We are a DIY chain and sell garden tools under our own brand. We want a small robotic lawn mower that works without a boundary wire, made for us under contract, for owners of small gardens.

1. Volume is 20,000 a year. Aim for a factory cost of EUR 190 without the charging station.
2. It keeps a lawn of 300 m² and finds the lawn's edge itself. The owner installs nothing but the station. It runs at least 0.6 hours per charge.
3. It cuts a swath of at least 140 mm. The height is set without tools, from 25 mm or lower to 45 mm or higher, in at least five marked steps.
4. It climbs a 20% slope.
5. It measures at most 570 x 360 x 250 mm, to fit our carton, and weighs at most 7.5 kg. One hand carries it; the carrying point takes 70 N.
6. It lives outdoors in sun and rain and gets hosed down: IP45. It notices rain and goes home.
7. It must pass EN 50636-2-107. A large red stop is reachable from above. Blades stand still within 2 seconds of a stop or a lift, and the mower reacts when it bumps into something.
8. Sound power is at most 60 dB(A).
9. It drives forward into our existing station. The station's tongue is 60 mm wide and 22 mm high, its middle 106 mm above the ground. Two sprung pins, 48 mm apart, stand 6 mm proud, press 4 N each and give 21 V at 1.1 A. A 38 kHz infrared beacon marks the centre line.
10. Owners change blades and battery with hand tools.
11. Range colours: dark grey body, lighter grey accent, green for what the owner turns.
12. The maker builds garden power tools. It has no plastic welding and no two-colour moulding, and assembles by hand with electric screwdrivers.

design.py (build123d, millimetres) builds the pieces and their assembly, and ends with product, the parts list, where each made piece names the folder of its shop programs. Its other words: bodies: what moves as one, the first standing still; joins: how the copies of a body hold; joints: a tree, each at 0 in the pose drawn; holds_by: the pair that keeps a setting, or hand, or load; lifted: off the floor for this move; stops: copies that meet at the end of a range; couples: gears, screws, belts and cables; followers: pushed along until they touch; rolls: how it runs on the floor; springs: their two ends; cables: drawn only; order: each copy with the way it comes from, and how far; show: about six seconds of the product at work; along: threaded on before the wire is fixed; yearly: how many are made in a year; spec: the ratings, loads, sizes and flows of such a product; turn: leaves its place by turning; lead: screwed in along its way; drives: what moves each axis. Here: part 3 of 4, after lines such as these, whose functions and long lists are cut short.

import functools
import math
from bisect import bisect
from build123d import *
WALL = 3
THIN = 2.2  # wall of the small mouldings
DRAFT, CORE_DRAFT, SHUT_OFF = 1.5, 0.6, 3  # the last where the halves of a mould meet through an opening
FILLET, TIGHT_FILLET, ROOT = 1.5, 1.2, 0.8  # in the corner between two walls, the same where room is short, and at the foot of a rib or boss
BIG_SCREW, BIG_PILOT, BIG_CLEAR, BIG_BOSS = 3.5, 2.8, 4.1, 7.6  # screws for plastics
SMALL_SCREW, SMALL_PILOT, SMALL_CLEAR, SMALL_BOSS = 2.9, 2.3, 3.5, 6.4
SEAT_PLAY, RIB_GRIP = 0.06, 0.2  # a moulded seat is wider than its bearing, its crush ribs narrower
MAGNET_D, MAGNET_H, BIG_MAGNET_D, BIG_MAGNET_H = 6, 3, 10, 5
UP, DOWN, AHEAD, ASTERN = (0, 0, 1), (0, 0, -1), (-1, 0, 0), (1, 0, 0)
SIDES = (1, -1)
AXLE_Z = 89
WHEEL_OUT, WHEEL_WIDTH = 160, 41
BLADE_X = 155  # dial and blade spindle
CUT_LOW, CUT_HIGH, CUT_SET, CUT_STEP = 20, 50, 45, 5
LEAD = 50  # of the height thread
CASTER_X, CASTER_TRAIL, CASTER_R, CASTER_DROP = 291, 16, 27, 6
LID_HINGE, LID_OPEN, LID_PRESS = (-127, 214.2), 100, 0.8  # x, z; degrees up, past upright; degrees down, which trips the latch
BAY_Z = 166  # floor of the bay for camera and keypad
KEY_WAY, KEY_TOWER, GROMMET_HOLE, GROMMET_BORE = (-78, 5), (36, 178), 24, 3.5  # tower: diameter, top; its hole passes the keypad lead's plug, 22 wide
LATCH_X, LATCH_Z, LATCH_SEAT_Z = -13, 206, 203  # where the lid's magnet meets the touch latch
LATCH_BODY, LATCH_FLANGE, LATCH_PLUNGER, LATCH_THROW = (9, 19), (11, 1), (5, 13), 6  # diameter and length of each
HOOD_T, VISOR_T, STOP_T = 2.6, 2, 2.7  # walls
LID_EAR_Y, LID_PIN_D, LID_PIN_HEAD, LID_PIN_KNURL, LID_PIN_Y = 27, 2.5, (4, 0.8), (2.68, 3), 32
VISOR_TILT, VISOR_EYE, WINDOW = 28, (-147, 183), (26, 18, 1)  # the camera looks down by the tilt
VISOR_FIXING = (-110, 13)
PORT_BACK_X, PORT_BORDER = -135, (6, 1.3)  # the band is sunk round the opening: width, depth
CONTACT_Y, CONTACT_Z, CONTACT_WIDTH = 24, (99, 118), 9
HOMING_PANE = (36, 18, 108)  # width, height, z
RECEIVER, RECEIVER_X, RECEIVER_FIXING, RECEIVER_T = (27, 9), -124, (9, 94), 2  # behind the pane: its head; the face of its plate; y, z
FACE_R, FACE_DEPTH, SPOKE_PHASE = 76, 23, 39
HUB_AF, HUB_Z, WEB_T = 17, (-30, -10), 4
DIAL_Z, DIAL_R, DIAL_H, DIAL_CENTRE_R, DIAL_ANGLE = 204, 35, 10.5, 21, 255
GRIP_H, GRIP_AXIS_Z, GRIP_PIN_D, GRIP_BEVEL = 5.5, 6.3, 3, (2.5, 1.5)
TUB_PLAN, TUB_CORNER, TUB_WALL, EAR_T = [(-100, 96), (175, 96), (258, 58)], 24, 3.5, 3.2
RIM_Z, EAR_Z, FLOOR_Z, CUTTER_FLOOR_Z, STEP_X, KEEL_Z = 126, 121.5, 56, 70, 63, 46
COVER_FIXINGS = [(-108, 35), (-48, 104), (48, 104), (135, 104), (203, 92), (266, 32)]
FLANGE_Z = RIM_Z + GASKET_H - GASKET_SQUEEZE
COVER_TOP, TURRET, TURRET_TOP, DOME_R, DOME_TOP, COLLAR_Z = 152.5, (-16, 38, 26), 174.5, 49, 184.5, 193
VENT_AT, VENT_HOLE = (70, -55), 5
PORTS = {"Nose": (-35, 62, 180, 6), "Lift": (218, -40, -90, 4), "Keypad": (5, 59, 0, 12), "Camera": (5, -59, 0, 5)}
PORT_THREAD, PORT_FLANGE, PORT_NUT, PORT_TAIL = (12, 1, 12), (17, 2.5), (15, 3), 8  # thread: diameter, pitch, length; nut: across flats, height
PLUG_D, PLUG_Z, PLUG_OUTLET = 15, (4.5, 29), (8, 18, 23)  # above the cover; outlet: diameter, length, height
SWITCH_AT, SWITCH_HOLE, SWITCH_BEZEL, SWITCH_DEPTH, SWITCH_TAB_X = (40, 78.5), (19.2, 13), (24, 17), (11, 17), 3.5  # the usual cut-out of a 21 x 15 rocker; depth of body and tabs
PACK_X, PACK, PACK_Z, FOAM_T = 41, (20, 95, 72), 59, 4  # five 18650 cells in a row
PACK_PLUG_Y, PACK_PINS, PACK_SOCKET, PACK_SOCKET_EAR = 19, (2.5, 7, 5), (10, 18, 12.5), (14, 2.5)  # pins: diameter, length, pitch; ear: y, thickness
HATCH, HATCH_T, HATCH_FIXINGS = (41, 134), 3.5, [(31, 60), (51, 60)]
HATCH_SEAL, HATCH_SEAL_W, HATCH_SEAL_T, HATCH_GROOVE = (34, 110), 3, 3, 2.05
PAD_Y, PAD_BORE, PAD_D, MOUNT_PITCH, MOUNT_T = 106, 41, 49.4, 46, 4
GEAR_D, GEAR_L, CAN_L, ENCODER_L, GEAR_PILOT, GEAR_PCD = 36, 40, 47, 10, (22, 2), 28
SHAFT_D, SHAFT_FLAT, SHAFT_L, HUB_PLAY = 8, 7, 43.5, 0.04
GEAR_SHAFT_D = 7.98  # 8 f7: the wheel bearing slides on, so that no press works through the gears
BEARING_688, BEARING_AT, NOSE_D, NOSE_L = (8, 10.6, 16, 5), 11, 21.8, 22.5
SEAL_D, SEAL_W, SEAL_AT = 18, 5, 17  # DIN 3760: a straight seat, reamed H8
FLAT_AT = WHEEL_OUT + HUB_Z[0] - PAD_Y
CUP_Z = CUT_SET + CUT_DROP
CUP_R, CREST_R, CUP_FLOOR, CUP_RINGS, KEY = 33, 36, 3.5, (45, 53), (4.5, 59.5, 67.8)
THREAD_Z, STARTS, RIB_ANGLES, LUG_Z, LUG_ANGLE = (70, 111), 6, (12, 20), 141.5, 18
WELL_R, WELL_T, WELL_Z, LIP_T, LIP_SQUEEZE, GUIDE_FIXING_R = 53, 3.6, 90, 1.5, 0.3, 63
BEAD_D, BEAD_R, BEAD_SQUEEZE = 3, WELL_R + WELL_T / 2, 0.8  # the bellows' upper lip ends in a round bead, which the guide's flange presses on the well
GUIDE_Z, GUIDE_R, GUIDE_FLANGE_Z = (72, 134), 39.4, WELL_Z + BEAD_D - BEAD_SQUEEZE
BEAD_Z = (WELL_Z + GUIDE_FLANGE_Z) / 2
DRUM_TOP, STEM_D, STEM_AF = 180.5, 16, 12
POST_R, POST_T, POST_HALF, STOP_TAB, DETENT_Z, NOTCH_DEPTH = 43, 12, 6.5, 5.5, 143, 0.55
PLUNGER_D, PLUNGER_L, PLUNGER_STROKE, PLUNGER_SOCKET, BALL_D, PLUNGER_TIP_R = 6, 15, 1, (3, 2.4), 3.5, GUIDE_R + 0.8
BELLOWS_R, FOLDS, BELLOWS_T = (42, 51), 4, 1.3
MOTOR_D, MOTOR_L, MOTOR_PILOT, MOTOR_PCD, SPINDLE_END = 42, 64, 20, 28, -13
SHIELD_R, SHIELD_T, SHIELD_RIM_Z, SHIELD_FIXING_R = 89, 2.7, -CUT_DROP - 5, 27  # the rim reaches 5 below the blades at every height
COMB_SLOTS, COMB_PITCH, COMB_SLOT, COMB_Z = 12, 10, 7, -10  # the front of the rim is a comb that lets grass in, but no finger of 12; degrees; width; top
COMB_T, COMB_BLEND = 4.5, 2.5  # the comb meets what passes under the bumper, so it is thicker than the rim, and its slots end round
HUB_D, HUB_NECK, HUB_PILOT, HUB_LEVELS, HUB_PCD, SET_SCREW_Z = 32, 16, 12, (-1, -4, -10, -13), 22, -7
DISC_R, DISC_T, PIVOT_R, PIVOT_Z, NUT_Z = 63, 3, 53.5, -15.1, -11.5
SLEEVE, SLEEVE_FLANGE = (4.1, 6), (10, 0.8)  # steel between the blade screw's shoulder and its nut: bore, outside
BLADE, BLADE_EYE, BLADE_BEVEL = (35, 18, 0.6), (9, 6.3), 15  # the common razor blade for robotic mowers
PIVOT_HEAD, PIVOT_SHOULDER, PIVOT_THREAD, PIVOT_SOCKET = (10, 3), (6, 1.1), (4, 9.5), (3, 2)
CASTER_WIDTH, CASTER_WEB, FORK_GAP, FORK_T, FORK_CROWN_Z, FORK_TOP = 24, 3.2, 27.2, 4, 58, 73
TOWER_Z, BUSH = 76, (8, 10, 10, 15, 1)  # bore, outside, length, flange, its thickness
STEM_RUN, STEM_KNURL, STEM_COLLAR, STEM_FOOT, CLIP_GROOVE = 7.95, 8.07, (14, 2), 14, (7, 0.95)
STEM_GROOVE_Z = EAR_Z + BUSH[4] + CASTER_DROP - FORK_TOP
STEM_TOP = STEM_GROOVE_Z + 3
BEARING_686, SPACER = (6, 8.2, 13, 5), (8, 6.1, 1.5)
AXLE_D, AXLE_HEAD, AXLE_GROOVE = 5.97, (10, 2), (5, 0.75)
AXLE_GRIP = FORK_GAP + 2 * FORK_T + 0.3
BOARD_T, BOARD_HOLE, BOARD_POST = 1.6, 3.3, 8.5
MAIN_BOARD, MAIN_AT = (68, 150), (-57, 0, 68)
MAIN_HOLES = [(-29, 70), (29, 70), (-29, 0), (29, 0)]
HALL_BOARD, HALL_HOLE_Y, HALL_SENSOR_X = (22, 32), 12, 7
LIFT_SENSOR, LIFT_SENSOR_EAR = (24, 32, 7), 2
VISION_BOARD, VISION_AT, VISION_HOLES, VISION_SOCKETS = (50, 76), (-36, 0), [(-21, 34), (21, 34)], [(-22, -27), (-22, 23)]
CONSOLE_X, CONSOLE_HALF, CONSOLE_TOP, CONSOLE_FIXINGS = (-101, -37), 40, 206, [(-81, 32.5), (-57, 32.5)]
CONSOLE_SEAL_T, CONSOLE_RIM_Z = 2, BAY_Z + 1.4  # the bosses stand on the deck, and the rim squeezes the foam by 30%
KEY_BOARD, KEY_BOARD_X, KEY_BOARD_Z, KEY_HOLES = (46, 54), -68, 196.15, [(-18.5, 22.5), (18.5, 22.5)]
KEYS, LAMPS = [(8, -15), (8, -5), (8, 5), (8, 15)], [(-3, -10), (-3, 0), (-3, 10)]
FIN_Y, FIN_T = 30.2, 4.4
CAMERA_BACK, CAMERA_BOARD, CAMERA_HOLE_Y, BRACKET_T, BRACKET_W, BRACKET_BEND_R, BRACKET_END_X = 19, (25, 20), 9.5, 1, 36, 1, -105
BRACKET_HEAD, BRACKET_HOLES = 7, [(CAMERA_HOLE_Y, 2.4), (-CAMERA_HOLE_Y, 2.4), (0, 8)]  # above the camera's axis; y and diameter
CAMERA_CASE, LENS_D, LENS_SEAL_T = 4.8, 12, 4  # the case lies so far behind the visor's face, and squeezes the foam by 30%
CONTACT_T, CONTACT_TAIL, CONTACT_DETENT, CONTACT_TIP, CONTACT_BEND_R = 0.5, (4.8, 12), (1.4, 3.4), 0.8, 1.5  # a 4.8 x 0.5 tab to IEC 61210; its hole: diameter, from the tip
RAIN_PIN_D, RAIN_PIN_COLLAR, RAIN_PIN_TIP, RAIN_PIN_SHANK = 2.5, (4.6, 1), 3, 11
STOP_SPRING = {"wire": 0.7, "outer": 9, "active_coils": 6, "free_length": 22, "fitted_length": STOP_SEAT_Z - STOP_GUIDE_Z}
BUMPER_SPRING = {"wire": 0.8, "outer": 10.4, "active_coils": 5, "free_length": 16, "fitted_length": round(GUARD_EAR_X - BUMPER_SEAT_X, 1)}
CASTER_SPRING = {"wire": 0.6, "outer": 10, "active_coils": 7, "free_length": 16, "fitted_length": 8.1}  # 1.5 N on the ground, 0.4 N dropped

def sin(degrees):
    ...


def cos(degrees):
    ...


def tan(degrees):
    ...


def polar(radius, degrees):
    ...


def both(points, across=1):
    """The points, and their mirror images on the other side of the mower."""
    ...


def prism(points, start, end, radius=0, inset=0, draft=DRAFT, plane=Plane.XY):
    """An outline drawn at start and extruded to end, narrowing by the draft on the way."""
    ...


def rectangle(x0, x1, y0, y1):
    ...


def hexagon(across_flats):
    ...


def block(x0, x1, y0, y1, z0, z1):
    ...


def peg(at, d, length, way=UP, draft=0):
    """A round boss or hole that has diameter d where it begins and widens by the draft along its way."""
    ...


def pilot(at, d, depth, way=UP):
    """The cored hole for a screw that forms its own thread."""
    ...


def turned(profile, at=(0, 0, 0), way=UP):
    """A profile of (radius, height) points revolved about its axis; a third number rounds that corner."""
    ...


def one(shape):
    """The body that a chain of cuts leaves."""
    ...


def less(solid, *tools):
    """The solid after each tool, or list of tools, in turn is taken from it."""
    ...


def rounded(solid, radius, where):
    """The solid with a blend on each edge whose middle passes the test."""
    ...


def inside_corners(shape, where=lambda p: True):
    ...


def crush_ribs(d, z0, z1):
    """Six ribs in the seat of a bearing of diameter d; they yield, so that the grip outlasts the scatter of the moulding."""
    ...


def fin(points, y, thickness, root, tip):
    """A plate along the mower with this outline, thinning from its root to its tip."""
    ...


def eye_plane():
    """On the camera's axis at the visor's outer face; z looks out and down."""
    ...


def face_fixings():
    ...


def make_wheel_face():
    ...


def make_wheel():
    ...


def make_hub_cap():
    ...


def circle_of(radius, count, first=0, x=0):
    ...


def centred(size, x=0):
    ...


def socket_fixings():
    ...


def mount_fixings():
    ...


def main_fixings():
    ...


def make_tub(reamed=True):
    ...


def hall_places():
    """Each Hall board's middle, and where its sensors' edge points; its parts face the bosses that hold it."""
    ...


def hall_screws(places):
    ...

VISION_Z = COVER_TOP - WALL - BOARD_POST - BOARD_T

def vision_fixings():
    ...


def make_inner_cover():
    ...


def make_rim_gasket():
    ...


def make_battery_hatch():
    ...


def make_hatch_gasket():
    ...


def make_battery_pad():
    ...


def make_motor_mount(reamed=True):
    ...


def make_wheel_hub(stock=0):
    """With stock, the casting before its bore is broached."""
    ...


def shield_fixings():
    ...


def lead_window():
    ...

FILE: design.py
def make_motor_cup():
    (z0, z1), (crest, root), (key_w, key_z0, key_z1) = THREAD_Z, RIB_ANGLES, KEY
    edges = []
    for k in range(STARTS):
        a, step = 360 / STARTS * k, 360 / STARTS
        edges += [Edge.make_line(polar(CUP_R, a - root), polar(CREST_R, a - crest)), Edge.make_three_point_arc(*[polar(CREST_R, a + s * crest) for s in (-1, 0, 1)]),
                  Edge.make_line(polar(CREST_R, a + crest), polar(CUP_R, a + root)), Edge.make_three_point_arc(polar(CUP_R, a + root), polar(CUP_R, a + step / 2), polar(CUP_R, a + step - root))]
    pitch = LEAD / STARTS
    thread = Solid.extrude_linear_with_rotation(Face(Wire(edges)), (0, 0, 0), (0, 0, pitch), -360 / STARTS)  # six starts, left hand
    with BuildPart() as cup:
        add(turned([(0, 0), (CUP_R, 0), *[p for z in CUP_RINGS for p in ((CUP_R, z - 0.3), (CREST_R, z + 0.2), (CREST_R, z + 2.2), (CUP_R, z + 2.7))], (CUP_R, z0 - 3.1), (CREST_R + 0.1, z0 - 2.8), (CREST_R + 0.1, z0), (0, z0)]))
        for k in range(math.ceil((z1 - z0) / pitch)):
            add(Pos(0, 0, z0 + k * pitch) * thread)
        add(turned([(0, z1), (CUP_R + 0.5, z1), (CREST_R + 1, z1 - 2.5), (CREST_R + 1, z1 + 9), (0, z1 + 9)]), mode=Mode.SUBTRACT)
        add([prism(rectangle(-key_w / 2, key_w / 2, key_z0, key_z1), side * (CUP_R - 2), side * GUIDE_R, 1, draft=CORE_DRAFT, plane=Plane.XZ) for side in (1, -1)])
        add(peg((0, 0, CUP_FLOOR), 2 * CUP_R - 6.8, z1, UP, CORE_DRAFT), mode=Mode.SUBTRACT)
        add([peg((x, y, LIP_SQUEEZE - LIP_T), SMALL_BOSS + 0.2, 12, UP, -0.6) for x, y in shield_fixings()] + [peg((-SHIELD_FIXING_R, 0, LIP_SQUEEZE - LIP_T), 4, 2)])
        holes = [peg((0, 0, -1), MOTOR_PILOT + 0.1, 6), turned([(17.1, CUP_FLOOR + 1), (19.9, CUP_FLOOR + 1), (19.8, CUP_FLOOR - 1.55), (17.2, CUP_FLOOR - 1.55)])]  # O-ring 35 x 2
        holes += [peg((x, y, -1), 3.4, 6) for x, y in circle_of(MOTOR_PCD / 2, 4)] + [pilot((x, y, LIP_SQUEEZE - LIP_T), SMALL_PILOT, 9.2) for x, y in shield_fixings()]
        add(holes + [lead_window()], mode=Mode.SUBTRACT)
    return cup.part


def make_cup_guide(hole=PLUNGER_D):
    (z0, z1), z, key_w = GUIDE_Z, GUIDE_FLANGE_Z, KEY[0]
    with BuildPart() as guide:
        add(turned([(CUP_R + 0.8, z0), (CUP_R + 3.3, z0), (CUP_R + 3.5, z0 + 4, ROOT), (GUIDE_R - 0.2, z0 + 4.5, 2), (GUIDE_R + 0.2, z, FILLET), (WELL_R + 5.5, z), (WELL_R + 5.4, z + WALL),
                    (GUIDE_R + 0.4, z + WALL, FILLET), (GUIDE_R, z1, ROOT), (CREST_R + 1.3, z1), (CREST_R + 0.8, z1 - 1), (CREST_R + 0.3, z0 + 7.5, ROOT), (CUP_R + 0.35, z0 + 7), (CUP_R + 0.3, z0 + 0.6)]))
        add([Rot(0, 0, 45 + 90 * k) * prism(rectangle(GUIDE_R - 1, WELL_R + 2, -1.2, 1.2), z + 1, z + 24, draft=1) for k in range(4)])
        fillet(inside_corners(guide.part), ROOT)
        add([Rot(0, 0, 45 + 90 * k) * prism(rectangle(WELL_R, GUIDE_FIXING_R + 5.5, -6, 6), z, z + WALL, 4) for k in range(4)])
        # the post that carries the detent and ends the dial's travel
        add(prism(rectangle(POST_R + 0.1, POST_R + POST_T, 0.1 - POST_HALF, POST_HALF - 0.1), DETENT_Z + 5.5, z + 1, draft=-0.5))
        fillet(inside_corners(guide.part, lambda p: abs(p.Z - z - WALL) < 0.01), ROOT)
        hollow = prism(rectangle(2.4 - POST_HALF, POST_HALF - 2.4, z + WALL + 1.5, DETENT_Z - 5), POST_R + 3, POST_R + POST_T + 2, 2, draft=-1, plane=Plane.YZ)
        add(rounded(hollow, FILLET, lambda p: p.X < POST_R + 3.1), mode=Mode.SUBTRACT)
        add([Rot(0, 0, a) * prism(rectangle(CUP_R, GUIDE_R + 3, -slot / 2, slot / 2), z + WALL, z1 + 1, draft=-0.5) for a, slot in ((90, key_w + 0.3), (180, 8), (270, key_w + 0.3))], mode=Mode.SUBTRACT)
        add([peg((x, y, z - 1), BIG_CLEAR, 5) for x, y in circle_of(GUIDE_FIXING_R, 4, 45)] + [peg((POST_R - 1, 0, DETENT_Z), hole, POST_T + 3, ASTERN)], mode=Mode.SUBTRACT)
    return guide.part


def lug_angles():
    return [180 / STARTS - 360 * (LUG_Z - CUP_Z - THREAD_Z[0]) / LEAD + 120 * k for k in range(3)]


def sector(r0, r1, a0, a1):
    return [polar(r0, a0), polar(r1, a0), polar(r1 / cos((a1 - a0) / 2), (a0 + a1) / 2), polar(r1, a1), polar(r0, a1)]


def drum_window(angle, more=0):
    """The way by which the mould reaches the top of a lug."""
    room = peg((0, 0, LUG_Z), 2 * (CREST_R + 0.8 + more), DRUM_TOP + 2 - LUG_Z, UP, CORE_DRAFT)
    return one(room & prism(sector(23, 45, angle - LUG_ANGLE / 2 - 3, angle + LUG_ANGLE / 2 + 3), LUG_Z, DRUM_TOP + 1, draft=-SHUT_OFF))


DIAL_RANGE = [(cut - CUT_SET) * 360 / LEAD for cut in (CUT_LOW, CUT_HIGH)]


def make_height_drum():
    z0, (crest, root), rise = GUIDE_Z[1], RIB_ANGLES, LEAD / 360
    tip, base = (180 / STARTS - root + 1) * rise - 0.2, (180 / STARTS - crest + 3.3) * rise - 0.25
    section = [(CUP_R + 0.4, -tip), (CREST_R + 1.2, -base), (CREST_R + 1.2, base), (CUP_R + 0.4, tip)]
    lug = Solid.make_loft([Wire.make_polygon([(*polar(r, a), LUG_Z + z - a * rise) for r, z in section]) for a in (LUG_ANGLE * k / 4 for k in range(-2, 3))])
    with BuildPart() as drum:
        add(turned([(CREST_R + 0.75, z0), (GUIDE_R + 0.3, z0, ROOT), (GUIDE_R + 0.5, z0 - 2.2), (POST_R - 0.6, z0 - 2.2), (POST_R - 0.8, z0 + 2.5), (GUIDE_R + 0.6, z0 + 2.5, ROOT),
                    (GUIDE_R + 0.2, DRUM_TOP, FILLET + 2.5), (STEM_D / 2 + 0.13, DRUM_TOP, ROOT), (STEM_D / 2, COLLAR_Z - 0.3), (STEM_D / 2 - 0.6, COLLAR_Z + 0.3), (0, COLLAR_Z + 0.3),
                    (0, COLLAR_Z - 2.5), (5, COLLAR_Z - 2.5, FILLET), (5.2, DRUM_TOP - 2.8, ROOT + 2.8), (CREST_R + 0.25, DRUM_TOP - 2.8, FILLET)]))
        add([drum_window(a) for a in lug_angles()], mode=Mode.SUBTRACT)
        add([Rot(0, 0, a) * lug for a in lug_angles()] + [Rot(0, 0, DIAL_ANGLE) * prism(hexagon(STEM_AF), DIAL_Z, COLLAR_Z, 0.6, draft=-CORE_DRAFT)])
        tabs = [Rot(0, 0, -end) * block(CREST_R, POST_R + 5, *sorted((side * POST_HALF, side * (POST_HALF + STOP_TAB))), z0 - 2.1, z0 + 2.5) for end, side in zip(DIAL_RANGE, (1, -1))]
        add([less(tab, peg((0, 0, z0 - 3), 2 * GUIDE_R + 2.8, 7)) for tab in tabs])
        flute = peg((GUIDE_R + 0.5 - NOTCH_DEPTH + BALL_D / 2 + 0.1, 0, z0 + 3.5), BALL_D + 0.2, DRUM_TOP - z0, UP, 1)
        add([Rot(0, 0, -a) * flute for a in range(round(DIAL_RANGE[0]), round(DIAL_RANGE[1]) + 1, CUT_STEP * 360 // LEAD)], mode=Mode.SUBTRACT)
        add(pilot((0, 0, DIAL_Z), BIG_PILOT, 11.5, DOWN), mode=Mode.SUBTRACT)
    return drum.part


def bellows_folds():
    """The middle line of the folds, from the cup up to the tub."""
    z0, z1 = CUP_Z - LIP_T / 2 + LIP_SQUEEZE + 1.5, BEAD_Z - 1.5
    return [(BELLOWS_R[k % 2], z0 + (z1 - z0) * k / (2 * FOLDS)) for k in range(2 * FOLDS + 1)]


def make_bellows():
    folds, low, half = bellows_folds(), CUP_Z - LIP_T + LIP_SQUEEZE, BELLOWS_T / 2 * math.hypot(1, 2.4)
    inner, outer = [(r - half, z) for r, z in folds], [(r + half, z) for r, z in folds]
    high = BEAD_Z - LIP_T / 2
    lips = [(CUP_R - 2.3, low), (outer[0][0], low)], [(outer[-1][0], high), (BEAD_R, high), (BEAD_R, high + LIP_T), (inner[-1][0], high + LIP_T)]
    blunt = lambda side, tip: [p for r, z in side for p in ([(r + 1.2 * tip, z - 0.5), (r + 1.2 * tip, z + 0.5)] if (r > sum(BELLOWS_R) / 2) == (tip < 0) and side[0][1] < z < side[-1][1] else [(r, z)])]
    with BuildPart() as bellows:
        add(turned([*lips[0], *blunt(outer, -1), *lips[1], *blunt(inner, 1)[:0:-1], (inner[0][0], inner[0][1]), (inner[0][0], low + LIP_T), (CUP_R - 2.3, low + LIP_T)]))
        with Locations((0, 0, BEAD_Z)):
            Torus(BEAD_R, BEAD_D / 2)
    return bellows.part


def comb_slots(more=0):
    slot = prism(rectangle(SHIELD_R - 8, SHIELD_R + 4, -COMB_SLOT / 2, COMB_SLOT / 2), SHIELD_RIM_Z - 1, COMB_Z + more, inset=-more, draft=SHUT_OFF)
    slot = rounded(slot, COMB_BLEND + more, lambda p: p.Z > COMB_Z - 0.1 and abs(p.Y) > 1)
    return [Rot(0, 0, 180 + COMB_PITCH * (k - (COMB_SLOTS - 1) / 2)) * slot for k in range(COMB_SLOTS)]


def make_blade_shield():
    top, comb_r, comb_half = LIP_SQUEEZE - LIP_T, SHIELD_R - SHIELD_T + COMB_T, COMB_PITCH * (COMB_SLOTS + 1) / 2
    dish = lambda r: turned([(22, top), (r - 7, top, FILLET + SHIELD_T), (r - 1, top - 6, FILLET + SHIELD_T), (r, SHIELD_RIM_Z), (SHIELD_R - SHIELD_T, SHIELD_RIM_Z),
                             (SHIELD_R - 1 - SHIELD_T, top - 7.2, FILLET), (SHIELD_R - 8.2, top - SHIELD_T, FILLET), (22, top - SHIELD_T)])
    with BuildPart() as shield:
        add(dish(SHIELD_R))
        add([Rot(0, 0, 30 * k) * prism(rectangle(WELL_R + 3, SHIELD_R - 10, -1, 1), top - 1, top + 2.5, draft=2) for k in range(12)])
        fillet(inside_corners(shield.part), ROOT)
        add(one(dish(comb_r) & prism(sector(WELL_R, comb_r + 5, 180 - comb_half, 180 + comb_half), SHIELD_RIM_Z - 1, top + 1)))
        add(comb_slots(), mode=Mode.SUBTRACT)
        add([peg((x, y, 0), SMALL_CLEAR, 6, DOWN) for x, y in shield_fixings()] + [peg((-SHIELD_FIXING_R, 0, 0), 5, 6, DOWN)], mode=Mode.SUBTRACT)
    return shield.part


def hub_profile():
    top, shoulder, seat, end = HUB_LEVELS
    return [(HUB_NECK / 2 - 0.5, top), (HUB_NECK / 2, top - 0.5), (HUB_NECK / 2, shoulder), (HUB_D / 2 - 0.5, shoulder), (HUB_D / 2, shoulder - 0.5), (HUB_D / 2, seat + 0.5),
            (HUB_D / 2 - 0.5, seat), (HUB_PILOT / 2, seat), (HUB_PILOT / 2, end + 0.5), (HUB_PILOT / 2 - 0.5, end)]


def hub_fixings():
    return circle_of(HUB_PCD / 2, 3, 60)


def make_blade_hub():
    with BuildPart() as hub:
        with BuildSketch(Plane.XZ):
            Polygon((SHAFT_D / 2, HUB_LEVELS[3]), (SHAFT_D / 2, HUB_LEVELS[0] - 0.4), (SHAFT_D / 2 + 0.4, HUB_LEVELS[0]), *hub_profile(), align=None)
        revolve(axis=Axis.Z)
        add([peg((x, y, 0), 4, 15, DOWN) for x, y in hub_fixings()] + [peg((0, 0, SET_SCREW_Z), 4, HUB_D, ASTERN)], mode=Mode.SUBTRACT)
    return hub.part


def pivots():
    return circle_of(PIVOT_R, 3)


def make_blade_disc():
    top, low = HUB_LEVELS[2], HUB_LEVELS[2] - DISC_T
    with BuildPart() as disc:
        add(turned([(HUB_PILOT / 2 + 0.05, top), (DISC_R - 2.6, top), (DISC_R - 2.4, top + 2.5), (DISC_R - 0.2, top + 2.5), (DISC_R, low), (HUB_PILOT / 2 + 0.05, low)]))
        add([peg((x, y, PIVOT_Z + SLEEVE_FLANGE[1]), SLEEVE_FLANGE[0] + 0.5, 2.2, UP, 10) for x, y in pivots()] + [peg((x, y, top - 1), 12.4, 3.5, UP, -DRAFT) for x, y in pivots()])
        add([Rot(0, 0, 60 * k) * prism(rectangle(HUB_D / 2 + 3, DISC_R - 1.5 - 13 * (k % 2 == 0), -1, 1), top - 1, top + 2, draft=2) for k in range(6)])
        add([Location((x, y, 0), (0, 0, 120 * k)) * prism(hexagon(7.1), NUT_Z, top + 3, draft=-0.5) for k, (x, y) in enumerate(pivots())], mode=Mode.SUBTRACT)
        add([peg((x, y, 0), SLEEVE[1] - 0.08, 20, DOWN) for x, y in pivots()] + [peg((x, y, 0), 4.3, 20, DOWN) for x, y in hub_fixings()], mode=Mode.SUBTRACT)
    return disc.part


def make_blade():
    (length, width, t), (eye, d) = BLADE, BLADE_EYE
    ground = t / tan(BLADE_BEVEL)
    with BuildPart() as blade:
        with BuildSketch(Plane.YZ.offset(-eye)):
            Polygon((-width / 2, 0), (width / 2, 0), (width / 2 - ground, t), (ground - width / 2, t), align=None)
        extrude(amount=length, dir=ASTERN)
        Cylinder(d / 2, 3 * t, mode=Mode.SUBTRACT)
    return blade.part


def make_blade_screw():
    (head, head_h), (shoulder, shoulder_h), (d, length) = PIVOT_HEAD, PIVOT_SHOULDER, PIVOT_THREAD
    with BuildPart() as screw:
        add(turned([(0, -length), (d / 2 - 0.4, -length), (d / 2, -length + 0.4), (d / 2, 0), (shoulder / 2, 0), (shoulder / 2, shoulder_h), (head / 2, shoulder_h),
                    (head / 2, shoulder_h + head_h - 1), (head / 2 - 1, shoulder_h + head_h), (0, shoulder_h + head_h)]))
        add(prism(hexagon(PIVOT_SOCKET[0]), shoulder_h + head_h - PIVOT_SOCKET[1], 6, draft=0), mode=Mode.SUBTRACT)
    return screw.part


# ================================================================ caster
def make_caster_fork(reamed=True):
    """The stem's axis is z, the floor z = 0."""
    top = FORK_CROWN_Z + FORK_T
    inner, outer = FORK_GAP / 2 - (FORK_CROWN_Z - CASTER_R) * tan(0.5), FORK_GAP / 2 + FORK_T + (top - CASTER_R - 5) * tan(0.5)
    with BuildPart() as fork:
        with BuildSketch(Plane.XZ):
            Polygon((-11, top), (CASTER_TRAIL - 6.5, CASTER_R - 7), (CASTER_TRAIL + 7, CASTER_R - 7), (CASTER_TRAIL + 10, top), align=None)
            fillet(vertices().sort_by(Axis.Y)[:2], 5)
        extrude(amount=outer + 1, both=True)
        add(prism(rectangle(-30, 50, -outer, outer), top, 10, draft=0.5), mode=Mode.INTERSECT)
        add(prism(rectangle(-30, 50, -inner, inner), FORK_CROWN_Z, 10, draft=-0.5), mode=Mode.SUBTRACT)
        add([peg((0, 0, FORK_TOP), 15.5, FORK_TOP - FORK_CROWN_Z - 1, DOWN, 1), prism(rectangle(5, CASTER_TRAIL + 8, -1.3, 1.3), FORK_CROWN_Z + 1, FORK_TOP - 4)])
        bore = peg((0, 0, FORK_TOP + 1), 8 if reamed else 7.7, FORK_TOP - FORK_CROWN_Z + 2, DOWN, 0 if reamed else -CORE_DRAFT)
        add([bore, peg((CASTER_TRAIL, -30, CASTER_R), 6.1, 60, (0, 1, 0))], mode=Mode.SUBTRACT)
    return fork.part


def stem_profile():
    """z = 0 where the collar bears on the fork."""
    (collar, collar_h), (groove, groove_w), r = STEM_COLLAR, CLIP_GROOVE, STEM_RUN / 2
    return [(STEM_KNURL / 2 - 0.6, -STEM_FOOT), (STEM_KNURL / 2, -STEM_FOOT + 1), (STEM_KNURL / 2, 0), (collar / 2, 0), (collar / 2, collar_h), (r, collar_h), (r, STEM_GROOVE_Z),
            (groove / 2, STEM_GROOVE_Z), (groove / 2, STEM_GROOVE_Z + groove_w), (r, STEM_GROOVE_Z + groove_w), (r, STEM_TOP - 0.5), (r - 0.5, STEM_TOP)]


def make_caster_stem():
    with BuildPart() as stem:
        with BuildSketch(Plane.XZ):
            Polygon((0, -STEM_FOOT), *stem_profile(), (0, STEM_TOP), align=None)
        revolve(axis=Axis.Z)
    return stem.part


def make_caster_wheel():
    half, seat, width = CASTER_WIDTH / 2, BEARING_686[2] + SEAT_PLAY, BEARING_686[3]
    side = [(seat / 2 - 0.9, half - width), (seat / 2, half - width), (seat / 2, half - 0.4), (seat / 2 + 0.4, half), (seat / 2 + 2.8, half), (seat / 2 + 3, CASTER_WEB / 2),
            (CASTER_R - 3.7, CASTER_WEB / 2), (CASTER_R - 3.5, half), (CASTER_R - 1.8, half)]
    with BuildPart() as wheel:
        with BuildSketch(Plane.XZ):
            with BuildLine():
                Polyline(*[(r, -z) for r, z in reversed(side)], (seat / 2 - 1, 0), *side)
                ThreePointArc((CASTER_R - 1.8, half), (CASTER_R, 0), (CASTER_R - 1.8, -half))
            make_face()
            fillet([corner for corner in vertices() if 0 < abs(corner.Y) < CASTER_WEB and corner.X > seat / 2], CASTER_WEB / 2)
        revolve(axis=Axis.Z)
        add([rib for side in (1, -1) for rib in crush_ribs(BEARING_686[2], side * (half - width - 0.5), side * (half - 0.8))])
    return wheel.part


def axle_profile():
    """z = 0 under the head."""
    (head, head_h), (groove, groove_w), r = AXLE_HEAD, AXLE_GROOVE, AXLE_D / 2
    end = -AXLE_GRIP - groove_w - 2
    return [(0, end), (r - 0.5, end), (r, end + 0.5), (r, -AXLE_GRIP - groove_w), (groove / 2, -AXLE_GRIP - groove_w), (groove / 2, -AXLE_GRIP), (r, -AXLE_GRIP), (r, 0),
            (head / 2, 0), (head / 2, head_h - 0.5), (head / 2 - 0.5, head_h), (0, head_h)]


def make_caster_axle():
    with BuildPart() as axle:
        with BuildSketch(Plane.XZ):
            Polygon(*axle_profile(), align=None)
        revolve(axis=Axis.Z)
    return axle.part


# ================================================================ keypad, camera, contacts and boards
def console_body(depth=0):
    body = prism(rectangle(*CONSOLE_X, -CONSOLE_HALF, CONSOLE_HALF), CONSOLE_RIM_Z - depth, CONSOLE_TOP - depth, 5, depth)
    return rounded(body, 3 - depth, lambda p: p.Z > CONSOLE_TOP - depth - 0.1)


def console_seal_outline():
    return rectangle(CONSOLE_X[0] - 1, CONSOLE_X[1] + 1, -CONSOLE_HALF - 1, CONSOLE_HALF + 1)


def console_seal_holes():
    """Diameter and place; the foam grips each boss, and so seals its screw hole."""
    return [(KEY_TOWER[0] + 2 * FILLET + 1, *KEY_WAY)] + [(SMALL_BOSS - 0.2, x, y) for x, y in both(CONSOLE_FIXINGS)]


def make_console_gasket():
    with BuildPart() as gasket:
        add(prism(console_seal_outline(), BAY_Z, BAY_Z + CONSOLE_SEAL_T, 6, draft=0))
        add([peg((x, y, BAY_Z - 1), d, 4) for d, x, y in console_seal_holes()], mode=Mode.SUBTRACT)
    return gasket.part


def make_lens_gasket():
    """It sits on the lens, and shuts the room between the camera's case and the window."""
    with BuildPart() as gasket:
        with BuildSketch():
            RectangleRounded(*CAMERA_BOARD, 2)
            Circle(LENS_D / 2, mode=Mode.SUBTRACT)
        extrude(amount=LENS_SEAL_T)
    return gasket.part


def key_fixings():
    return [(KEY_BOARD_X + x, y) for x, y in both(KEY_HOLES)]


def fin_outline():
    """The open lid's front rim stops against the steep edge under the eye."""
    (x, z), front, foot = LID_HINGE, CONSOLE_X[0], CONSOLE_RIM_Z - 2
    return [(x - 0.9, z + 2.5), (x - 2.5, z + 0.9), (x - 2.6, z - 2.2), (x + 0.5, z - 6), (x + 1.3, z - 15), (front, foot), (front + 2.5, foot), (front + 2.5, CONSOLE_TOP - 1.5), (x + 4, z + 2.3)]


def make_keypad_console():
    x, z = LID_HINGE
    with BuildPart() as console:
        add(console_body())
        add([fin(fin_outline(), side * FIN_Y, FIN_T, CONSOLE_RIM_Z, z + 4) for side in (1, -1)])
        add(console_body(THIN), mode=Mode.SUBTRACT)
        add([peg((px, py, BAY_Z), SMALL_BOSS, CONSOLE_TOP - BAY_Z - 1, UP, CORE_DRAFT) for px, py in both(CONSOLE_FIXINGS)])
        add([prism(rectangle(px - 1, px + 1, py, math.copysign(CONSOLE_HALF - THIN + 0.3, py)), CONSOLE_RIM_Z, CONSOLE_TOP - 2, draft=-CORE_DRAFT) for px, py in both(CONSOLE_FIXINGS)])
        add([peg((px, py, KEY_BOARD_Z), SMALL_BOSS, CONSOLE_TOP - KEY_BOARD_Z - 1, UP, 1) for px, py in key_fixings()])
        holes = [pilot((px, py, BAY_Z), SMALL_PILOT, 15) for px, py in both(CONSOLE_FIXINGS)] + [peg((px, py, BAY_Z + 17), 3.2, 24, UP, 0.7) for px, py in both(CONSOLE_FIXINGS)]
        holes += [pilot((px, py, KEY_BOARD_Z), SMALL_PILOT, 10) for px, py in key_fixings()] + [peg((x, -50, z), LID_PIN_D + 0.1, 100, (0, 1, 0))]
        holes += [Pos(KEY_BOARD_X + px, py, 0) * prism(centred((7.4, 7.4)), CONSOLE_TOP - 3, CONSOLE_TOP + 1, 1, draft=-1) for px, py in KEYS]
        holes += [peg((KEY_BOARD_X + px, py, CONSOLE_TOP + 1), 3, 4, DOWN) for px, py in LAMPS]
        add(holes, mode=Mode.SUBTRACT)
    return console.part


def lid_pin_profile():
    """z = 0 under the head, where the knurl begins."""
    r, (head, head_h), (knurl, knurl_l), end = LID_PIN_D / 2, LID_PIN_HEAD, LID_PIN_KNURL, -2 * LID_PIN_Y - 0.5
    return [(0, end), (r - 0.3, end), (r, end + 0.5), (r, -knurl_l - 0.3), (knurl / 2, -knurl_l), (knurl / 2, 0), (head / 2, 0), (head / 2, head_h), (0, head_h)]


def make_lid_pin():
    with BuildPart() as pin:
        add(turned(lid_pin_profile()))
    return pin.part


def bracket_sizes():
    """Where the bend begins on the foot, and the straight length of the upright from the bend to the camera's axis."""
    eye, radius, angle = eye_plane(), BRACKET_BEND_R + BRACKET_T, 90 - VISOR_TILT
    face = eye.origin - eye.z_dir * CAMERA_BACK
    rise = (face.Z - BAY_Z - VISOR_T - radius * (1 - cos(angle))) / sin(angle)
    return face.X + rise * cos(angle) + radius * sin(angle), rise


def make_camera_bracket():
    (x, rise), eye, angle, z = bracket_sizes(), eye_plane(), 90 - VISOR_TILT, BAY_Z + VISOR_T
    centre, along, (fx, fy) = Vector(x, z + BRACKET_BEND_R + BRACKET_T), Vector(-cos(angle), sin(angle)), VISOR_FIXING
    bend = [[centre + Vector(-sin(a), -cos(a)) * r for a in (0, angle / 2, angle)] for r in (BRACKET_BEND_R + BRACKET_T, BRACKET_BEND_R)]
    with BuildPart() as bracket:
        with BuildSketch(Plane.XZ):
            with BuildLine():
                Polyline(bend[0][0], (BRACKET_END_X, z), (BRACKET_END_X, z + BRACKET_T), bend[1][0])
                Polyline(bend[0][2], bend[0][2] + along * (rise + BRACKET_HEAD), bend[1][2] + along * (rise + BRACKET_HEAD), bend[1][2])
                for arc in bend:
                    ThreePointArc(*arc)
            make_face()
        extrude(amount=BRACKET_W / 2, both=True)
        add([peg((fx, y, z - 1), SMALL_CLEAR, 3) for y in (fy, -fy)], mode=Mode.SUBTRACT)
        add([peg(eye.from_local_coords((y, 0, 1 - CAMERA_BACK)), d, 3, -eye.z_dir) for y, d in BRACKET_HOLES], mode=Mode.SUBTRACT)
    return bracket.part


def make_charging_contact():
    """The face that lies on the wall is z = 0, with the screw's hole at the origin; the tail points to -z."""
    (z0, z1), (tail_w, tail_l), t, r = CONTACT_Z, CONTACT_TAIL, CONTACT_T, CONTACT_BEND_R
    end = z0 - z1 + 4
    with BuildPart() as contact:
        with BuildSketch():
            with Locations((0, (4 + end + t + r + 1) / 2)):
                RectangleRounded(CONTACT_WIDTH, 4 - end - t - r - 1, 0.8)
            Circle(SMALL_CLEAR / 2, mode=Mode.SUBTRACT)
        extrude(amount=t)
        with BuildSketch(Plane.YZ):
            with Locations((end, t)):
                Rectangle(t + r + 2, tail_l + t, align=(Align.MIN, Align.MAX))
            with Locations((end + t, 0)):
                Rectangle(10, 20, align=(Align.MIN, Align.MAX), mode=Mode.SUBTRACT)
            fillet(vertices().sort_by_distance((end, t))[0], r + t)
            fillet(vertices().sort_by_distance((end + t, 0))[0], r)
        extrude(amount=tail_w / 2, both=True)
        add(peg((0, end - 1, CONTACT_DETENT[1] - tail_l), CONTACT_DETENT[0], 2, (0, 1, 0)), mode=Mode.SUBTRACT)
        chamfer(contact.edges().filter_by(Axis.Y).group_by(Axis.Z)[0], CONTACT_TIP)
    return contact.part


def rain_pin_profile():
    r, (collar, collar_h) = RAIN_PIN_D / 2, RAIN_PIN_COLLAR
    return [(0, -RAIN_PIN_SHANK), (r - 0.3, -RAIN_PIN_SHANK), (r, -RAIN_PIN_SHANK + 0.5), (r, 0), (collar / 2, 0), (collar / 2, collar_h), (r, collar_h),
            (r, collar_h + RAIN_PIN_TIP - 0.4), (r - 0.4, collar_h + RAIN_PIN_TIP), (0, collar_h + RAIN_PIN_TIP)]


def make_rain_pin():
    with BuildPart() as pin:
        add(turned(rain_pin_profile()))
    return pin.part


def bare_board(size, holes):
    with BuildPart() as board:
        with BuildSketch():
            RectangleRounded(*size, 2)
            with Locations(*both(holes)):
                Circle(BOARD_HOLE / 2, mode=Mode.SUBTRACT)
        extrude(amount=BOARD_T)
    return board.part


def make_main_board():
    return bare_board(MAIN_BOARD, MAIN_HOLES)


def make_hall_board():
    return bare_board(HALL_BOARD, [(0, HALL_HOLE_Y)])


def make_keypad_board():
    return bare_board(KEY_BOARD, KEY_HOLES)


def tube(outer, inner, length, z=0):
    with BuildPart() as part:
        with BuildSketch(Plane.XY.offset(z)):
            Circle(outer / 2)
            if inner:
                Circle(inner / 2, mode=Mode.SUBTRACT)
        extrude(amount=length)
    return part.part


def coil(spring):
    """The room that a coil spring takes as fitted."""
    return tube(spring["outer"], spring["outer"] - 2 * spring["wire"], spring["fitted_length"])


def make_stop_spring():
    return coil(STOP_SPRING)


def make_caster_spring():
    return coil(CASTER_SPRING)


def make_bumper_spring():
    return coil(BUMPER_SPRING)


# ================================================================ bought units and standard parts
def make_gearbox():
    with BuildPart() as box:
        add(turned([(0, -GEAR_L), (GEAR_D / 2, -GEAR_L), (GEAR_D / 2, -0.5), (GEAR_D / 2 - 0.5, 0), (GEAR_PILOT[0] / 2, 0), (GEAR_PILOT[0] / 2, GEAR_PILOT[1]), (SHAFT_D / 2 + 0.02, GEAR_PILOT[1]), (SHAFT_D / 2 + 0.02, -12), (0, -12)]))
        add([peg((x, y, 0), 3, 8, DOWN) for x, y in circle_of(GEAR_PCD / 2, 4)], mode=Mode.SUBTRACT)
    return box.part


def make_drive_motor():
    end = -GEAR_L - CAN_L
    with BuildPart() as motor:
        add(turned([(0, -GEAR_L), (GEAR_D / 2 - 0.2, -GEAR_L), (GEAR_D / 2 - 0.2, end), (GEAR_D / 2 - 1, end), (GEAR_D / 2 - 1, end - ENCODER_L + 1), (GEAR_D / 2 - 2, end - ENCODER_L), (0, end - ENCODER_L)]))
    return motor.part


def make_gearbox_shaft():
    r = GEAR_SHAFT_D / 2
    with BuildPart() as shaft:
        add(turned([(0, -12), (r, -12), (r, SHAFT_L - 0.4), (r - 0.4, SHAFT_L), (2, SHAFT_L), (2, SHAFT_L - 11), (0, SHAFT_L - 11)]))
        add(block(SHAFT_FLAT - SHAFT_D / 2, 9, -9, 9, FLAT_AT, SHAFT_L + 1), mode=Mode.SUBTRACT)
    return shaft.part


def make_blade_motor():
    r, z = MOTOR_D / 2, CUP_FLOOR
    with BuildPart() as motor:
        add(turned([(SHAFT_D / 2 + 0.02, z - 2), (MOTOR_PILOT / 2, z - 2), (MOTOR_PILOT / 2, z), (r, z), (r, z + 10), (r - 0.5, z + 10), (r - 0.5, z + MOTOR_L - 14), (r, z + MOTOR_L - 14), (r, z + MOTOR_L - 1), (r - 1, z + MOTOR_L),
                    (0, z + MOTOR_L), (0, z + 54), (SHAFT_D / 2 + 0.02, z + 54), (SHAFT_D / 2 + 0.02, z + 48.5), (11.4, z + 48.5), (11.4, z + 11.5), (SHAFT_D / 2 + 0.02, z + 11.5)]))
        add([peg((x, y, z), 3, 8) for x, y in circle_of(MOTOR_PCD / 2, 4)], mode=Mode.SUBTRACT)
    return motor.part


def make_blade_rotor():
    r, z = SHAFT_D / 2 - 0.005, CUP_FLOOR
    with BuildPart() as rotor:
        add(turned([(0, SPINDLE_END + 10), (2, SPINDLE_END + 10), (2, SPINDLE_END), (r - 0.4, SPINDLE_END), (r, SPINDLE_END + 0.4), (r, z + 12), (11, z + 12), (11, z + 48), (r, z + 48), (r, z + 53.8), (0, z + 53.8)]))
        add(block(SHAFT_FLAT - SHAFT_D / 2, 9, -9, 9, SPINDLE_END - 1, HUB_LEVELS[0] - 1), mode=Mode.SUBTRACT)
    return rotor.part


def make_battery():
    thick, width, height = PACK
    with BuildPart() as pack:
        with BuildSketch():
            with GridLocations(1, (width - thick) / 4, 1, 5):
                Circle(thick / 2)
            Rectangle(thick - 3, width - thick)
        extrude(amount=height)
        fillet(pack.edges().group_by(Axis.Z)[-1], 1.2)
        add(pack_pins(height))
    return pack.part


def pack_pins(z):
    d, length, pitch = PACK_PINS
    return [peg((0, PACK_PLUG_Y + k * pitch, z), d, length) for k in (-1, 0, 1)]


def make_battery_socket():
    """z = 0 at the pack's top, which bears on the roof of its bay and not on the socket."""
    (thick, width, height), (ear_y, ear_t) = PACK_SOCKET, PACK_SOCKET_EAR
    with BuildPart() as socket:
        add([Pos(0, PACK_PLUG_Y, 0) * prism(centred(size), z, height, 1, draft=0) for size, z in (((thick, width), 1.2), ((thick, 2 * ear_y + 8), height - ear_t))])
        add(pack_pins(0) + [peg((0, y, 0), SMALL_CLEAR, height) for _, y, _ in socket_fixings()], mode=Mode.SUBTRACT)
    return socket.part


def make_camera():
    """On the eye's axes: a sealed case with the lens in front and two tapped pillars behind."""
    width, height = CAMERA_BOARD
    with BuildPart() as camera:
        add([peg((0, 0, -3), LENS_D, 7, DOWN), prism(centred((width, height)), 3 - CAMERA_BACK, -CAMERA_CASE, 2, draft=0)])
        add([peg((x, 0, -CAMERA_BACK), 4.4, 7) for x in (CAMERA_HOLE_Y, -CAMERA_HOLE_Y)] + [block(-2.8, 2.8, -2, 2, -CAMERA_BACK - 1.5, 3 - CAMERA_BACK)])
        add([peg((x, 0, -CAMERA_BACK), 2, 6) for x in (CAMERA_HOLE_Y, -CAMERA_HOLE_Y)], mode=Mode.SUBTRACT)
    return camera.part

def make_vision_module():
    with BuildPart() as module:
        add(bare_board(VISION_BOARD, VISION_HOLES))
        add([block(-17, 17, -20, 20, -3, 0), *[block(-17, 17, y - 0.7, y + 0.7, -12, -3) for y in range(-18, 19, 6)]])  # processor under its heat spreader
        add([block(-8, 8, -12, 12, BOARD_T, BOARD_T + 3), *[block(x - 2.8, x + 2.8, y - 4, y + 4, -5, 0) for x, y in VISION_SOCKETS]])  # radio, camera socket, link socket
    return module.part


def make_keypad_membrane():
    with BuildPart() as membrane:
        with BuildSketch():
            with Locations((sum(CONSOLE_X) / 2 - KEY_BOARD_X, 0)):
                RectangleRounded(CONSOLE_X[1] - CONSOLE_X[0] - 9, 2 * CONSOLE_HALF - 9, 2)
        extrude(amount=0.3)
        add([peg((x, y, 0.3), 8.5, 0.5, UP, -50) for x, y in KEYS])
    return membrane.part


def solid_of(profile):
    with BuildPart() as part:
        add(turned(profile))
    return part.part


def pan_screw(d, length, head, height, point):
    return solid_of([(0, -length), (d * (0.1 if point > d / 2 else 0.39), -length), (d / 2, point - length), (d / 2, 0), (head / 2, 0), (head / 2, height * 0.56), (head * 0.33, height), (0, height)])


def disc(d, height):
    return solid_of([(0, 0), (d / 2 - 0.15, 0), (d / 2, 0.2), (d / 2, height - 0.2), (d / 2 - 0.15, height), (0, height)])


def dowel(d, length):
    return solid_of([(0, 0), (d / 2 - 0.3, 0), (d / 2, 0.3), (d / 2, length - 0.3), (d / 2 - 0.3, length), (0, length)])


def o_ring(bore, cord):
    with BuildPart() as part:
        Torus((bore + cord) / 2, cord / 2)
    return part.part


def bearing_rings(bore, split, outside, width):
    return tube(split, bore, width), tube(outside, split + 0.04, width)


def e_clip(groove, outside, t=0.7):
    with BuildPart() as clip:
        add(tube(outside, groove, t))
        add(block(0, outside, -groove * 0.42, groove * 0.42, -1, 2), mode=Mode.SUBTRACT)
    return clip.part


def make_lock_nut():
    with BuildPart() as nut:
        add([prism(hexagon(7), 0, 3.2, draft=0), peg((0, 0, 3.2), 6.6, 1.8, UP, -15)])
        add(peg((0, 0, -1), 4, 7), mode=Mode.SUBTRACT)
    return nut.part


def make_shaft_seal():
    r = SEAL_D / 2 + 0.11
    return solid_of([(r, 0), (r, SEAL_W), (4.6, SEAL_W), (3.85, 1.2), (4.6, 0.6), (5.4, 0.6), (5.6, 3.6), (r - 1.4, 3.6), (r - 1.4, 0)])


def make_bush():
    bore, outside, length, flange, t = BUSH
    return solid_of([(bore / 2 + 0.02, t), (flange / 2, t), (flange / 2, 0), (outside / 2, 0), (outside / 2, t - length), (bore / 2 + 0.02, t - length)])


def make_pivot_sleeve():
    (bore, outside), (flange, t), length = SLEEVE, SLEEVE_FLANGE, NUT_Z - PIVOT_Z
    return solid_of([(bore / 2, 0), (flange / 2, 0), (flange / 2, t), (outside / 2, t), (outside / 2, length), (bore / 2, length)])


def make_panel_socket():
    """z = 0 on the cover's top; its flange, with a sealing ring, lies inside."""
    (d, _, length), (flange, t) = PORT_THREAD, PORT_FLANGE
    return solid_of([(0, -WALL - PORT_TAIL), (d / 2 - 1, -WALL - PORT_TAIL), (d / 2 - 1, -WALL - t), (flange / 2, -WALL - t), (flange / 2, -WALL), (d / 2, -WALL),
                     (d / 2, length - WALL - 0.5), (d / 2 - 0.5, length - WALL), (0, length - WALL)])


def make_socket_nut():
    with BuildPart() as nut:
        add(prism(hexagon(PORT_NUT[0]), 0, PORT_NUT[1], draft=0))
        Cylinder(PORT_THREAD[0] / 2, 4 * PORT_NUT[1], mode=Mode.SUBTRACT)
    return nut.part


def make_lead_plug():
    """An angled plug whose sleeve screws onto the socket; the lead leaves along +x."""
    (d, _, length), (z0, z1), (outlet, reach, z) = PORT_THREAD, PLUG_Z, PLUG_OUTLET
    with BuildPart() as plug:
        add(turned([(0, length - WALL), (d / 2, length - WALL), (d / 2, z0), (PLUG_D / 2, z0), (PLUG_D / 2, z0 + 9), (d / 2, z0 + 10), (d / 2, z1 - 1), (d / 2 - 1, z1), (0, z1)]))
        add(peg((0, 0, z), outlet, reach, ASTERN))
    return plug.part


def make_main_switch():
    """z = 0 on the belly; two spring wings catch behind the floor."""
    (length, width), (body, tabs) = SWITCH_HOLE, SWITCH_DEPTH
    wing = [(length / 2 - 1, TUB_WALL), (length / 2 + 0.45, TUB_WALL), (length / 2 - 0.1, body - 1), (length / 2 - 1, body - 1)]
    with BuildPart() as switch:
        add([prism(centred(SWITCH_BEZEL), 0, -2, 1.5, draft=0), prism(centred((length, width)), -2, -6.5, 2, draft=15), prism(centred((length - 0.2, width - 0.2)), 0, body, draft=0)])
        add([Rot(0, 0, a) * prism(wing, -2.5, 2.5, draft=0, plane=Plane.XZ) for a in (0, 180)])
        add([block(x - 0.4, x + 0.4, -2.4, 2.4, body, tabs) for x in (SWITCH_TAB_X, -SWITCH_TAB_X)])
    return switch.part


def make_lift_sensor():
    with BuildPart() as sensor:
        add([prism(centred(LIFT_SENSOR[:2]), 0, LIFT_SENSOR_EAR, 2, draft=0), prism(centred((LIFT_SENSOR[0], 16)), 0, LIFT_SENSOR[2], 2, draft=0)])
        add([peg((0, y, -1), SMALL_CLEAR, 5) for y in (HALL_HOLE_Y, -HALL_HOLE_Y)], mode=Mode.SUBTRACT)
    return sensor.part


def make_homing_pane():
    with BuildPart() as pane:
        with BuildSketch():
            RectangleRounded(HOMING_PANE[0] - 0.6, HOMING_PANE[1] - 0.6, 2.2)
        extrude(amount=1)
    return pane.part


def make_homing_receiver():
    """z = 0 at the face of its plate; the head looks along -z."""
    (width, height), (y, z) = RECEIVER, RECEIVER_FIXING
    drop = z - HOMING_PANE[2]
    with BuildPart() as receiver:
        add([prism(centred(RECEIVER), 0, PORT_BACK_X + 1.5 - RECEIVER_X, 1.5, draft=0), prism(rectangle(-width / 2, width / 2, drop - 4, height / 2), 0, RECEIVER_T, 1.5, draft=0)])
        add([peg((side * y, drop, -1), SMALL_CLEAR, 4) for side in (1, -1)], mode=Mode.SUBTRACT)
    return receiver.part


def make_latch_body():
    """z = 0 under its flange. One press lets the plunger out, the next locks it in."""
    (d, length), (flange, t), r = LATCH_BODY, LATCH_FLANGE, LATCH_PLUNGER[0] / 2 + 0.03
    floor = LATCH_Z - LATCH_SEAT_Z - LATCH_PLUNGER[1] - 2
    return solid_of([(0, -length), (d / 2 - 0.5, -length), (d / 2, 0.5 - length), (d / 2, 0), (flange / 2, 0), (flange / 2, t), (r, t), (r, floor), (0, floor)])


def make_grommet():
    """Slit to its bore, so that it closes round a finished lead."""
    r = GROMMET_HOLE / 2
    with BuildPart() as grommet:
        add(turned([(0, 1.8), (r + 1.2, 1.8), (r + 2, 0), (r, 0), (r, -WALL), (r + 0.8, -WALL), (r - 0.6, -WALL - 2.2), (0, -WALL - 2.2)]))
        add([peg((0, 0, 2), GROMMET_BORE, 10, DOWN), block(0, r + 3, -0.02, 0.02, -8, 2)], mode=Mode.SUBTRACT)
    return grommet.part


def make_plunger_body():
    """z = 0 at its mouth; the ball stands out toward +z."""
    r, (socket, deep) = BALL_D / 2, PLUNGER_SOCKET
    lip = 0.12 * r
    mouth = math.sqrt(r * r - max(0, r - PLUNGER_STROKE - lip) ** 2) + 0.02
    with BuildPart() as body:
        with Locations((0, 0, -PLUNGER_L / 2)):
            Cylinder(PLUNGER_D / 2, PLUNGER_L)
        chamfer(body.edges().filter_by(GeomType.CIRCLE), 0.08 * PLUNGER_D)
        with Locations((0, 0, -lip / 2)):
            Cylinder(mouth, lip, mode=Mode.SUBTRACT)  # rolled in, keeps the ball
        with Locations((0, 0, -lip - 0.3 * PLUNGER_L)):
            Cylinder(r + 0.05, 0.6 * PLUNGER_L, mode=Mode.SUBTRACT)  # room for the spring
        with BuildSketch(Plane.XY.offset(-PLUNGER_L)):
            RegularPolygon(socket / 2, 6, major_radius=False)
        extrude(amount=deep, mode=Mode.SUBTRACT)
    return body.part


def make_plunger_ball():
    with BuildPart() as ball:
        with Locations((0, 0, PLUNGER_STROKE - BALL_D / 2)):
            Sphere(BALL_D / 2)
    return ball.part


# ================================================================ where the copies sit
def toward(point, way):
    """The place of a screw whose head bears at the point and whose shank runs that way."""
    return Location(Plane(point, z_dir=-Vector(way)))


def outward(side, y):
    """On the drive axle, with z pointing out of the left (1) or the right (-1) flank."""
    return Location((0, -side * y, AXLE_Z), (90 * side, 0, 0))


DRIVES = [outward(side, PAD_Y) for side in SIDES]
WHEELS = [outward(side, WHEEL_OUT) * Rot(0, 0, side * (90 - SPOKE_PHASE)) for side in SIDES]
SHAFTS = [wheel * Pos(0, 0, PAD_Y - WHEEL_OUT) for wheel in WHEELS]
SPINDLE, CUP, DIAL = Pos(BLADE_X, 0, 0), Pos(BLADE_X, 0, CUP_Z), Location((BLADE_X, 0, DIAL_Z), (0, 0, DIAL_ANGLE))
PIVOTS = [CUP * Rot(0, 0, 120 * k) * Pos(PIVOT_R, 0, 0) for k in range(3)]
CASTER, CASTER_AXLE = Pos(CASTER_X, 0, 0), Location((CASTER_X + CASTER_TRAIL, 0, CASTER_R), (90, 0, 0))
CONTACTS = [Location(Plane((PORT_BACK_X, side * CONTACT_Y, CONTACT_Z[1] - 4), x_dir=(0, -1, 0), z_dir=AHEAD)) for side in (-1, 1)]
EYE, HATCH_AT = Location(eye_plane()), Pos(PACK_X, 0, FLOOR_Z)
PORT_AT = {name: Location((x, y, COVER_TOP), (0, 0, turn)) for name, (x, y, turn, _) in PORTS.items()}
HOMING = Location(Plane((0, 0, HOMING_PANE[2]), x_dir=(0, 1, 0), z_dir=ASTERN))
CLIP_TOP = FORK_TOP + STEM_GROOVE_Z + 0.9
BALL_IN = 0.1  # the ball still presses in its notch
WASHER_T = 0.8

if __name__ == "__main__":
    big_screw, small_screw = pan_screw(BIG_SCREW, 13, 6.6, 2.9, 2.8), pan_screw(SMALL_SCREW, 9.5, 5.5, 2.41, 2.32)
    m2_screw, m3_screw, m4_screw, button_screw = pan_screw(2, 5, 4, 1.6, 0.24), pan_screw(3, 10, 5.6, 2.4, 0.36), pan_screw(4, 12, 8, 3.1, 0.48), pan_screw(4, 8, 7.6, 2.2, 0.48)
    face_screw, big_magnet, nose_washer = pan_screw(SMALL_SCREW, 13, 5.5, 2.41, 2.32), disc(BIG_MAGNET_D, BIG_MAGNET_H), tube(11, 3.7, WASHER_T)
    set_screw = solid_of([(0, -10), (1.55, -10), (2, -9.52), (2, 0), (0, 0)])
    washer, large_washer, spacer, magnet = tube(9, 4.3, WASHER_T), tube(9, 3.2, WASHER_T), tube(*SPACER), disc(MAGNET_D, MAGNET_H)
    grip_pin, bush, lock_nut = dowel(GRIP_PIN_D, 16), make_bush(), make_lock_nut()
    panel_socket, socket_nut, lead_plug, pivot_sleeve, hinge_pin = make_panel_socket(), make_socket_nut(), make_lead_plug(), make_pivot_sleeve(), make_lid_pin()
    (drive_inner, drive_outer), (caster_inner, caster_outer) = bearing_rings(*BEARING_688), bearing_rings(*BEARING_686)
    wheel, wheel_face, hub_cap, wheel_hub, motor_mount = make_wheel(), make_wheel_face(), make_hub_cap(), make_wheel_hub(), make_motor_mount()
    gearbox, drive_motor, gearbox_shaft, shaft_seal, mount_ring = make_gearbox(), make_drive_motor(), make_gearbox_shaft(), make_shaft_seal(), o_ring(43, 2)
    blade, blade_screw, contact, rain_pin, hall_board = make_blade(), make_blade_screw(), make_charging_contact(), make_rain_pin(), make_hall_board()
    stop_spring, bumper_spring = make_stop_spring(), make_bumper_spring()
    bearing_places = [CASTER_AXLE * Pos(0, 0, z) for z in (CASTER_WIDTH / 2 - BEARING_686[3], -CASTER_WIDTH / 2)]

    assembly = Compound(children=[
        Location() * make_tub(),  # Tub-1
        Location() * make_rim_gasket(),  # Rim gasket-1
        Location() * make_inner_cover(),  # Inner cover-1
        *[Pos(x, y, FLANGE_Z + WALL) * big_screw for x, y in both(COVER_FIXINGS)],  # Cover screw
        PORT_AT["Nose"] * panel_socket,  # Nose socket-1
        PORT_AT["Nose"] * lead_plug,  # Nose plug-1
        PORT_AT["Lift"] * panel_socket,  # Lift socket-1
        PORT_AT["Lift"] * lead_plug,  # Lift plug-1
        PORT_AT["Keypad"] * panel_socket,  # Keypad socket-1
        PORT_AT["Keypad"] * lead_plug,  # Keypad plug-1
        PORT_AT["Camera"] * panel_socket,  # Camera socket-1
        PORT_AT["Camera"] * lead_plug,  # Camera plug-1
        *[place * socket_nut for place in PORT_AT.values()],  # Socket nut
        Pos(*SWITCH_AT, FLOOR_Z) * make_main_switch(),  # Main switch-1
        Pos(*VENT_AT, COVER_TOP) * tube(VENT_HOLE + 8, 0, 0.3),  # Vent membrane-1
        Pos(PACK_X, 0, PACK_Z) * make_battery(),  # Battery-1
        Pos(PACK_X, 0, PACK_Z + PACK[2]) * make_battery_socket(),  # Battery socket-1
        *[Pos(x, y, z + PACK_SOCKET_EAR[1]) * small_screw for x, y, z in socket_fixings()],  # Socket screw
        HATCH_AT * make_battery_hatch(),  # Battery hatch-1
        HATCH_AT * Pos(0, 0, -HATCH_GROOVE) * make_hatch_gasket(),  # Hatch gasket-1
        HATCH_AT * make_battery_pad(),  # Battery pad-1
        *[toward((x, y, FLOOR_Z - HATCH_T), UP) * big_screw for x, y in both(HATCH_FIXINGS)],  # Hatch screw
        Pos(*MAIN_AT) * make_main_board(),  # Main board-1
        *[Pos(x, y, MAIN_AT[2] + BOARD_T) * small_screw for x, y in main_fixings()],  # Main board screw
        *[place * hall_board for place in hall_places()],  # Hall board
        *[place * small_screw for place in hall_screws(hall_places())],  # Hall board screw
        Pos(*VISION_AT, VISION_Z) * make_vision_module(),  # Vision module-1
        *[toward(point, UP) * small_screw for point in vision_fixings()],  # Vision module screw
        *[place * motor_mount for place in DRIVES],  # Motor mount
        *[place * Pos(0, 0, 0.75) * mount_ring for place in DRIVES],  # Mount O-ring
        *[place * Pos(x, y, MOUNT_T) * big_screw for place in DRIVES for x, y in mount_fixings()],  # Mount screw
        *[place * gearbox for place in DRIVES],  # Drive gearbox
        *[place * drive_motor for place in DRIVES],  # Drive motor
        *[place * gearbox_shaft for place in SHAFTS],  # Drive shaft
        *[place * Pos(x, y, MOUNT_T) * m3_screw for place in DRIVES for x, y in circle_of(GEAR_PCD / 2, 4)],  # Gearbox screw
        *[place * Pos(0, 0, BEARING_AT) * drive_outer for place in DRIVES],  # Wheel bearing outer
        *[place * Pos(0, 0, BEARING_AT) * drive_inner for place in DRIVES],  # Wheel bearing inner
        *[place * Pos(0, 0, SEAL_AT) * shaft_seal for place in DRIVES],  # Shaft seal
        *[place * wheel for place in WHEELS],  # Wheel
        *[place * wheel_face for place in WHEELS],  # Wheel face
        *[place * toward((x, y, -FACE_DEPTH - WEB_T), UP) * face_screw for place in WHEELS for x, y in face_fixings()],  # Wheel face screw
        *[place * Pos(0, 0, HUB_Z[0]) * wheel_hub for place in WHEELS],  # Wheel hub
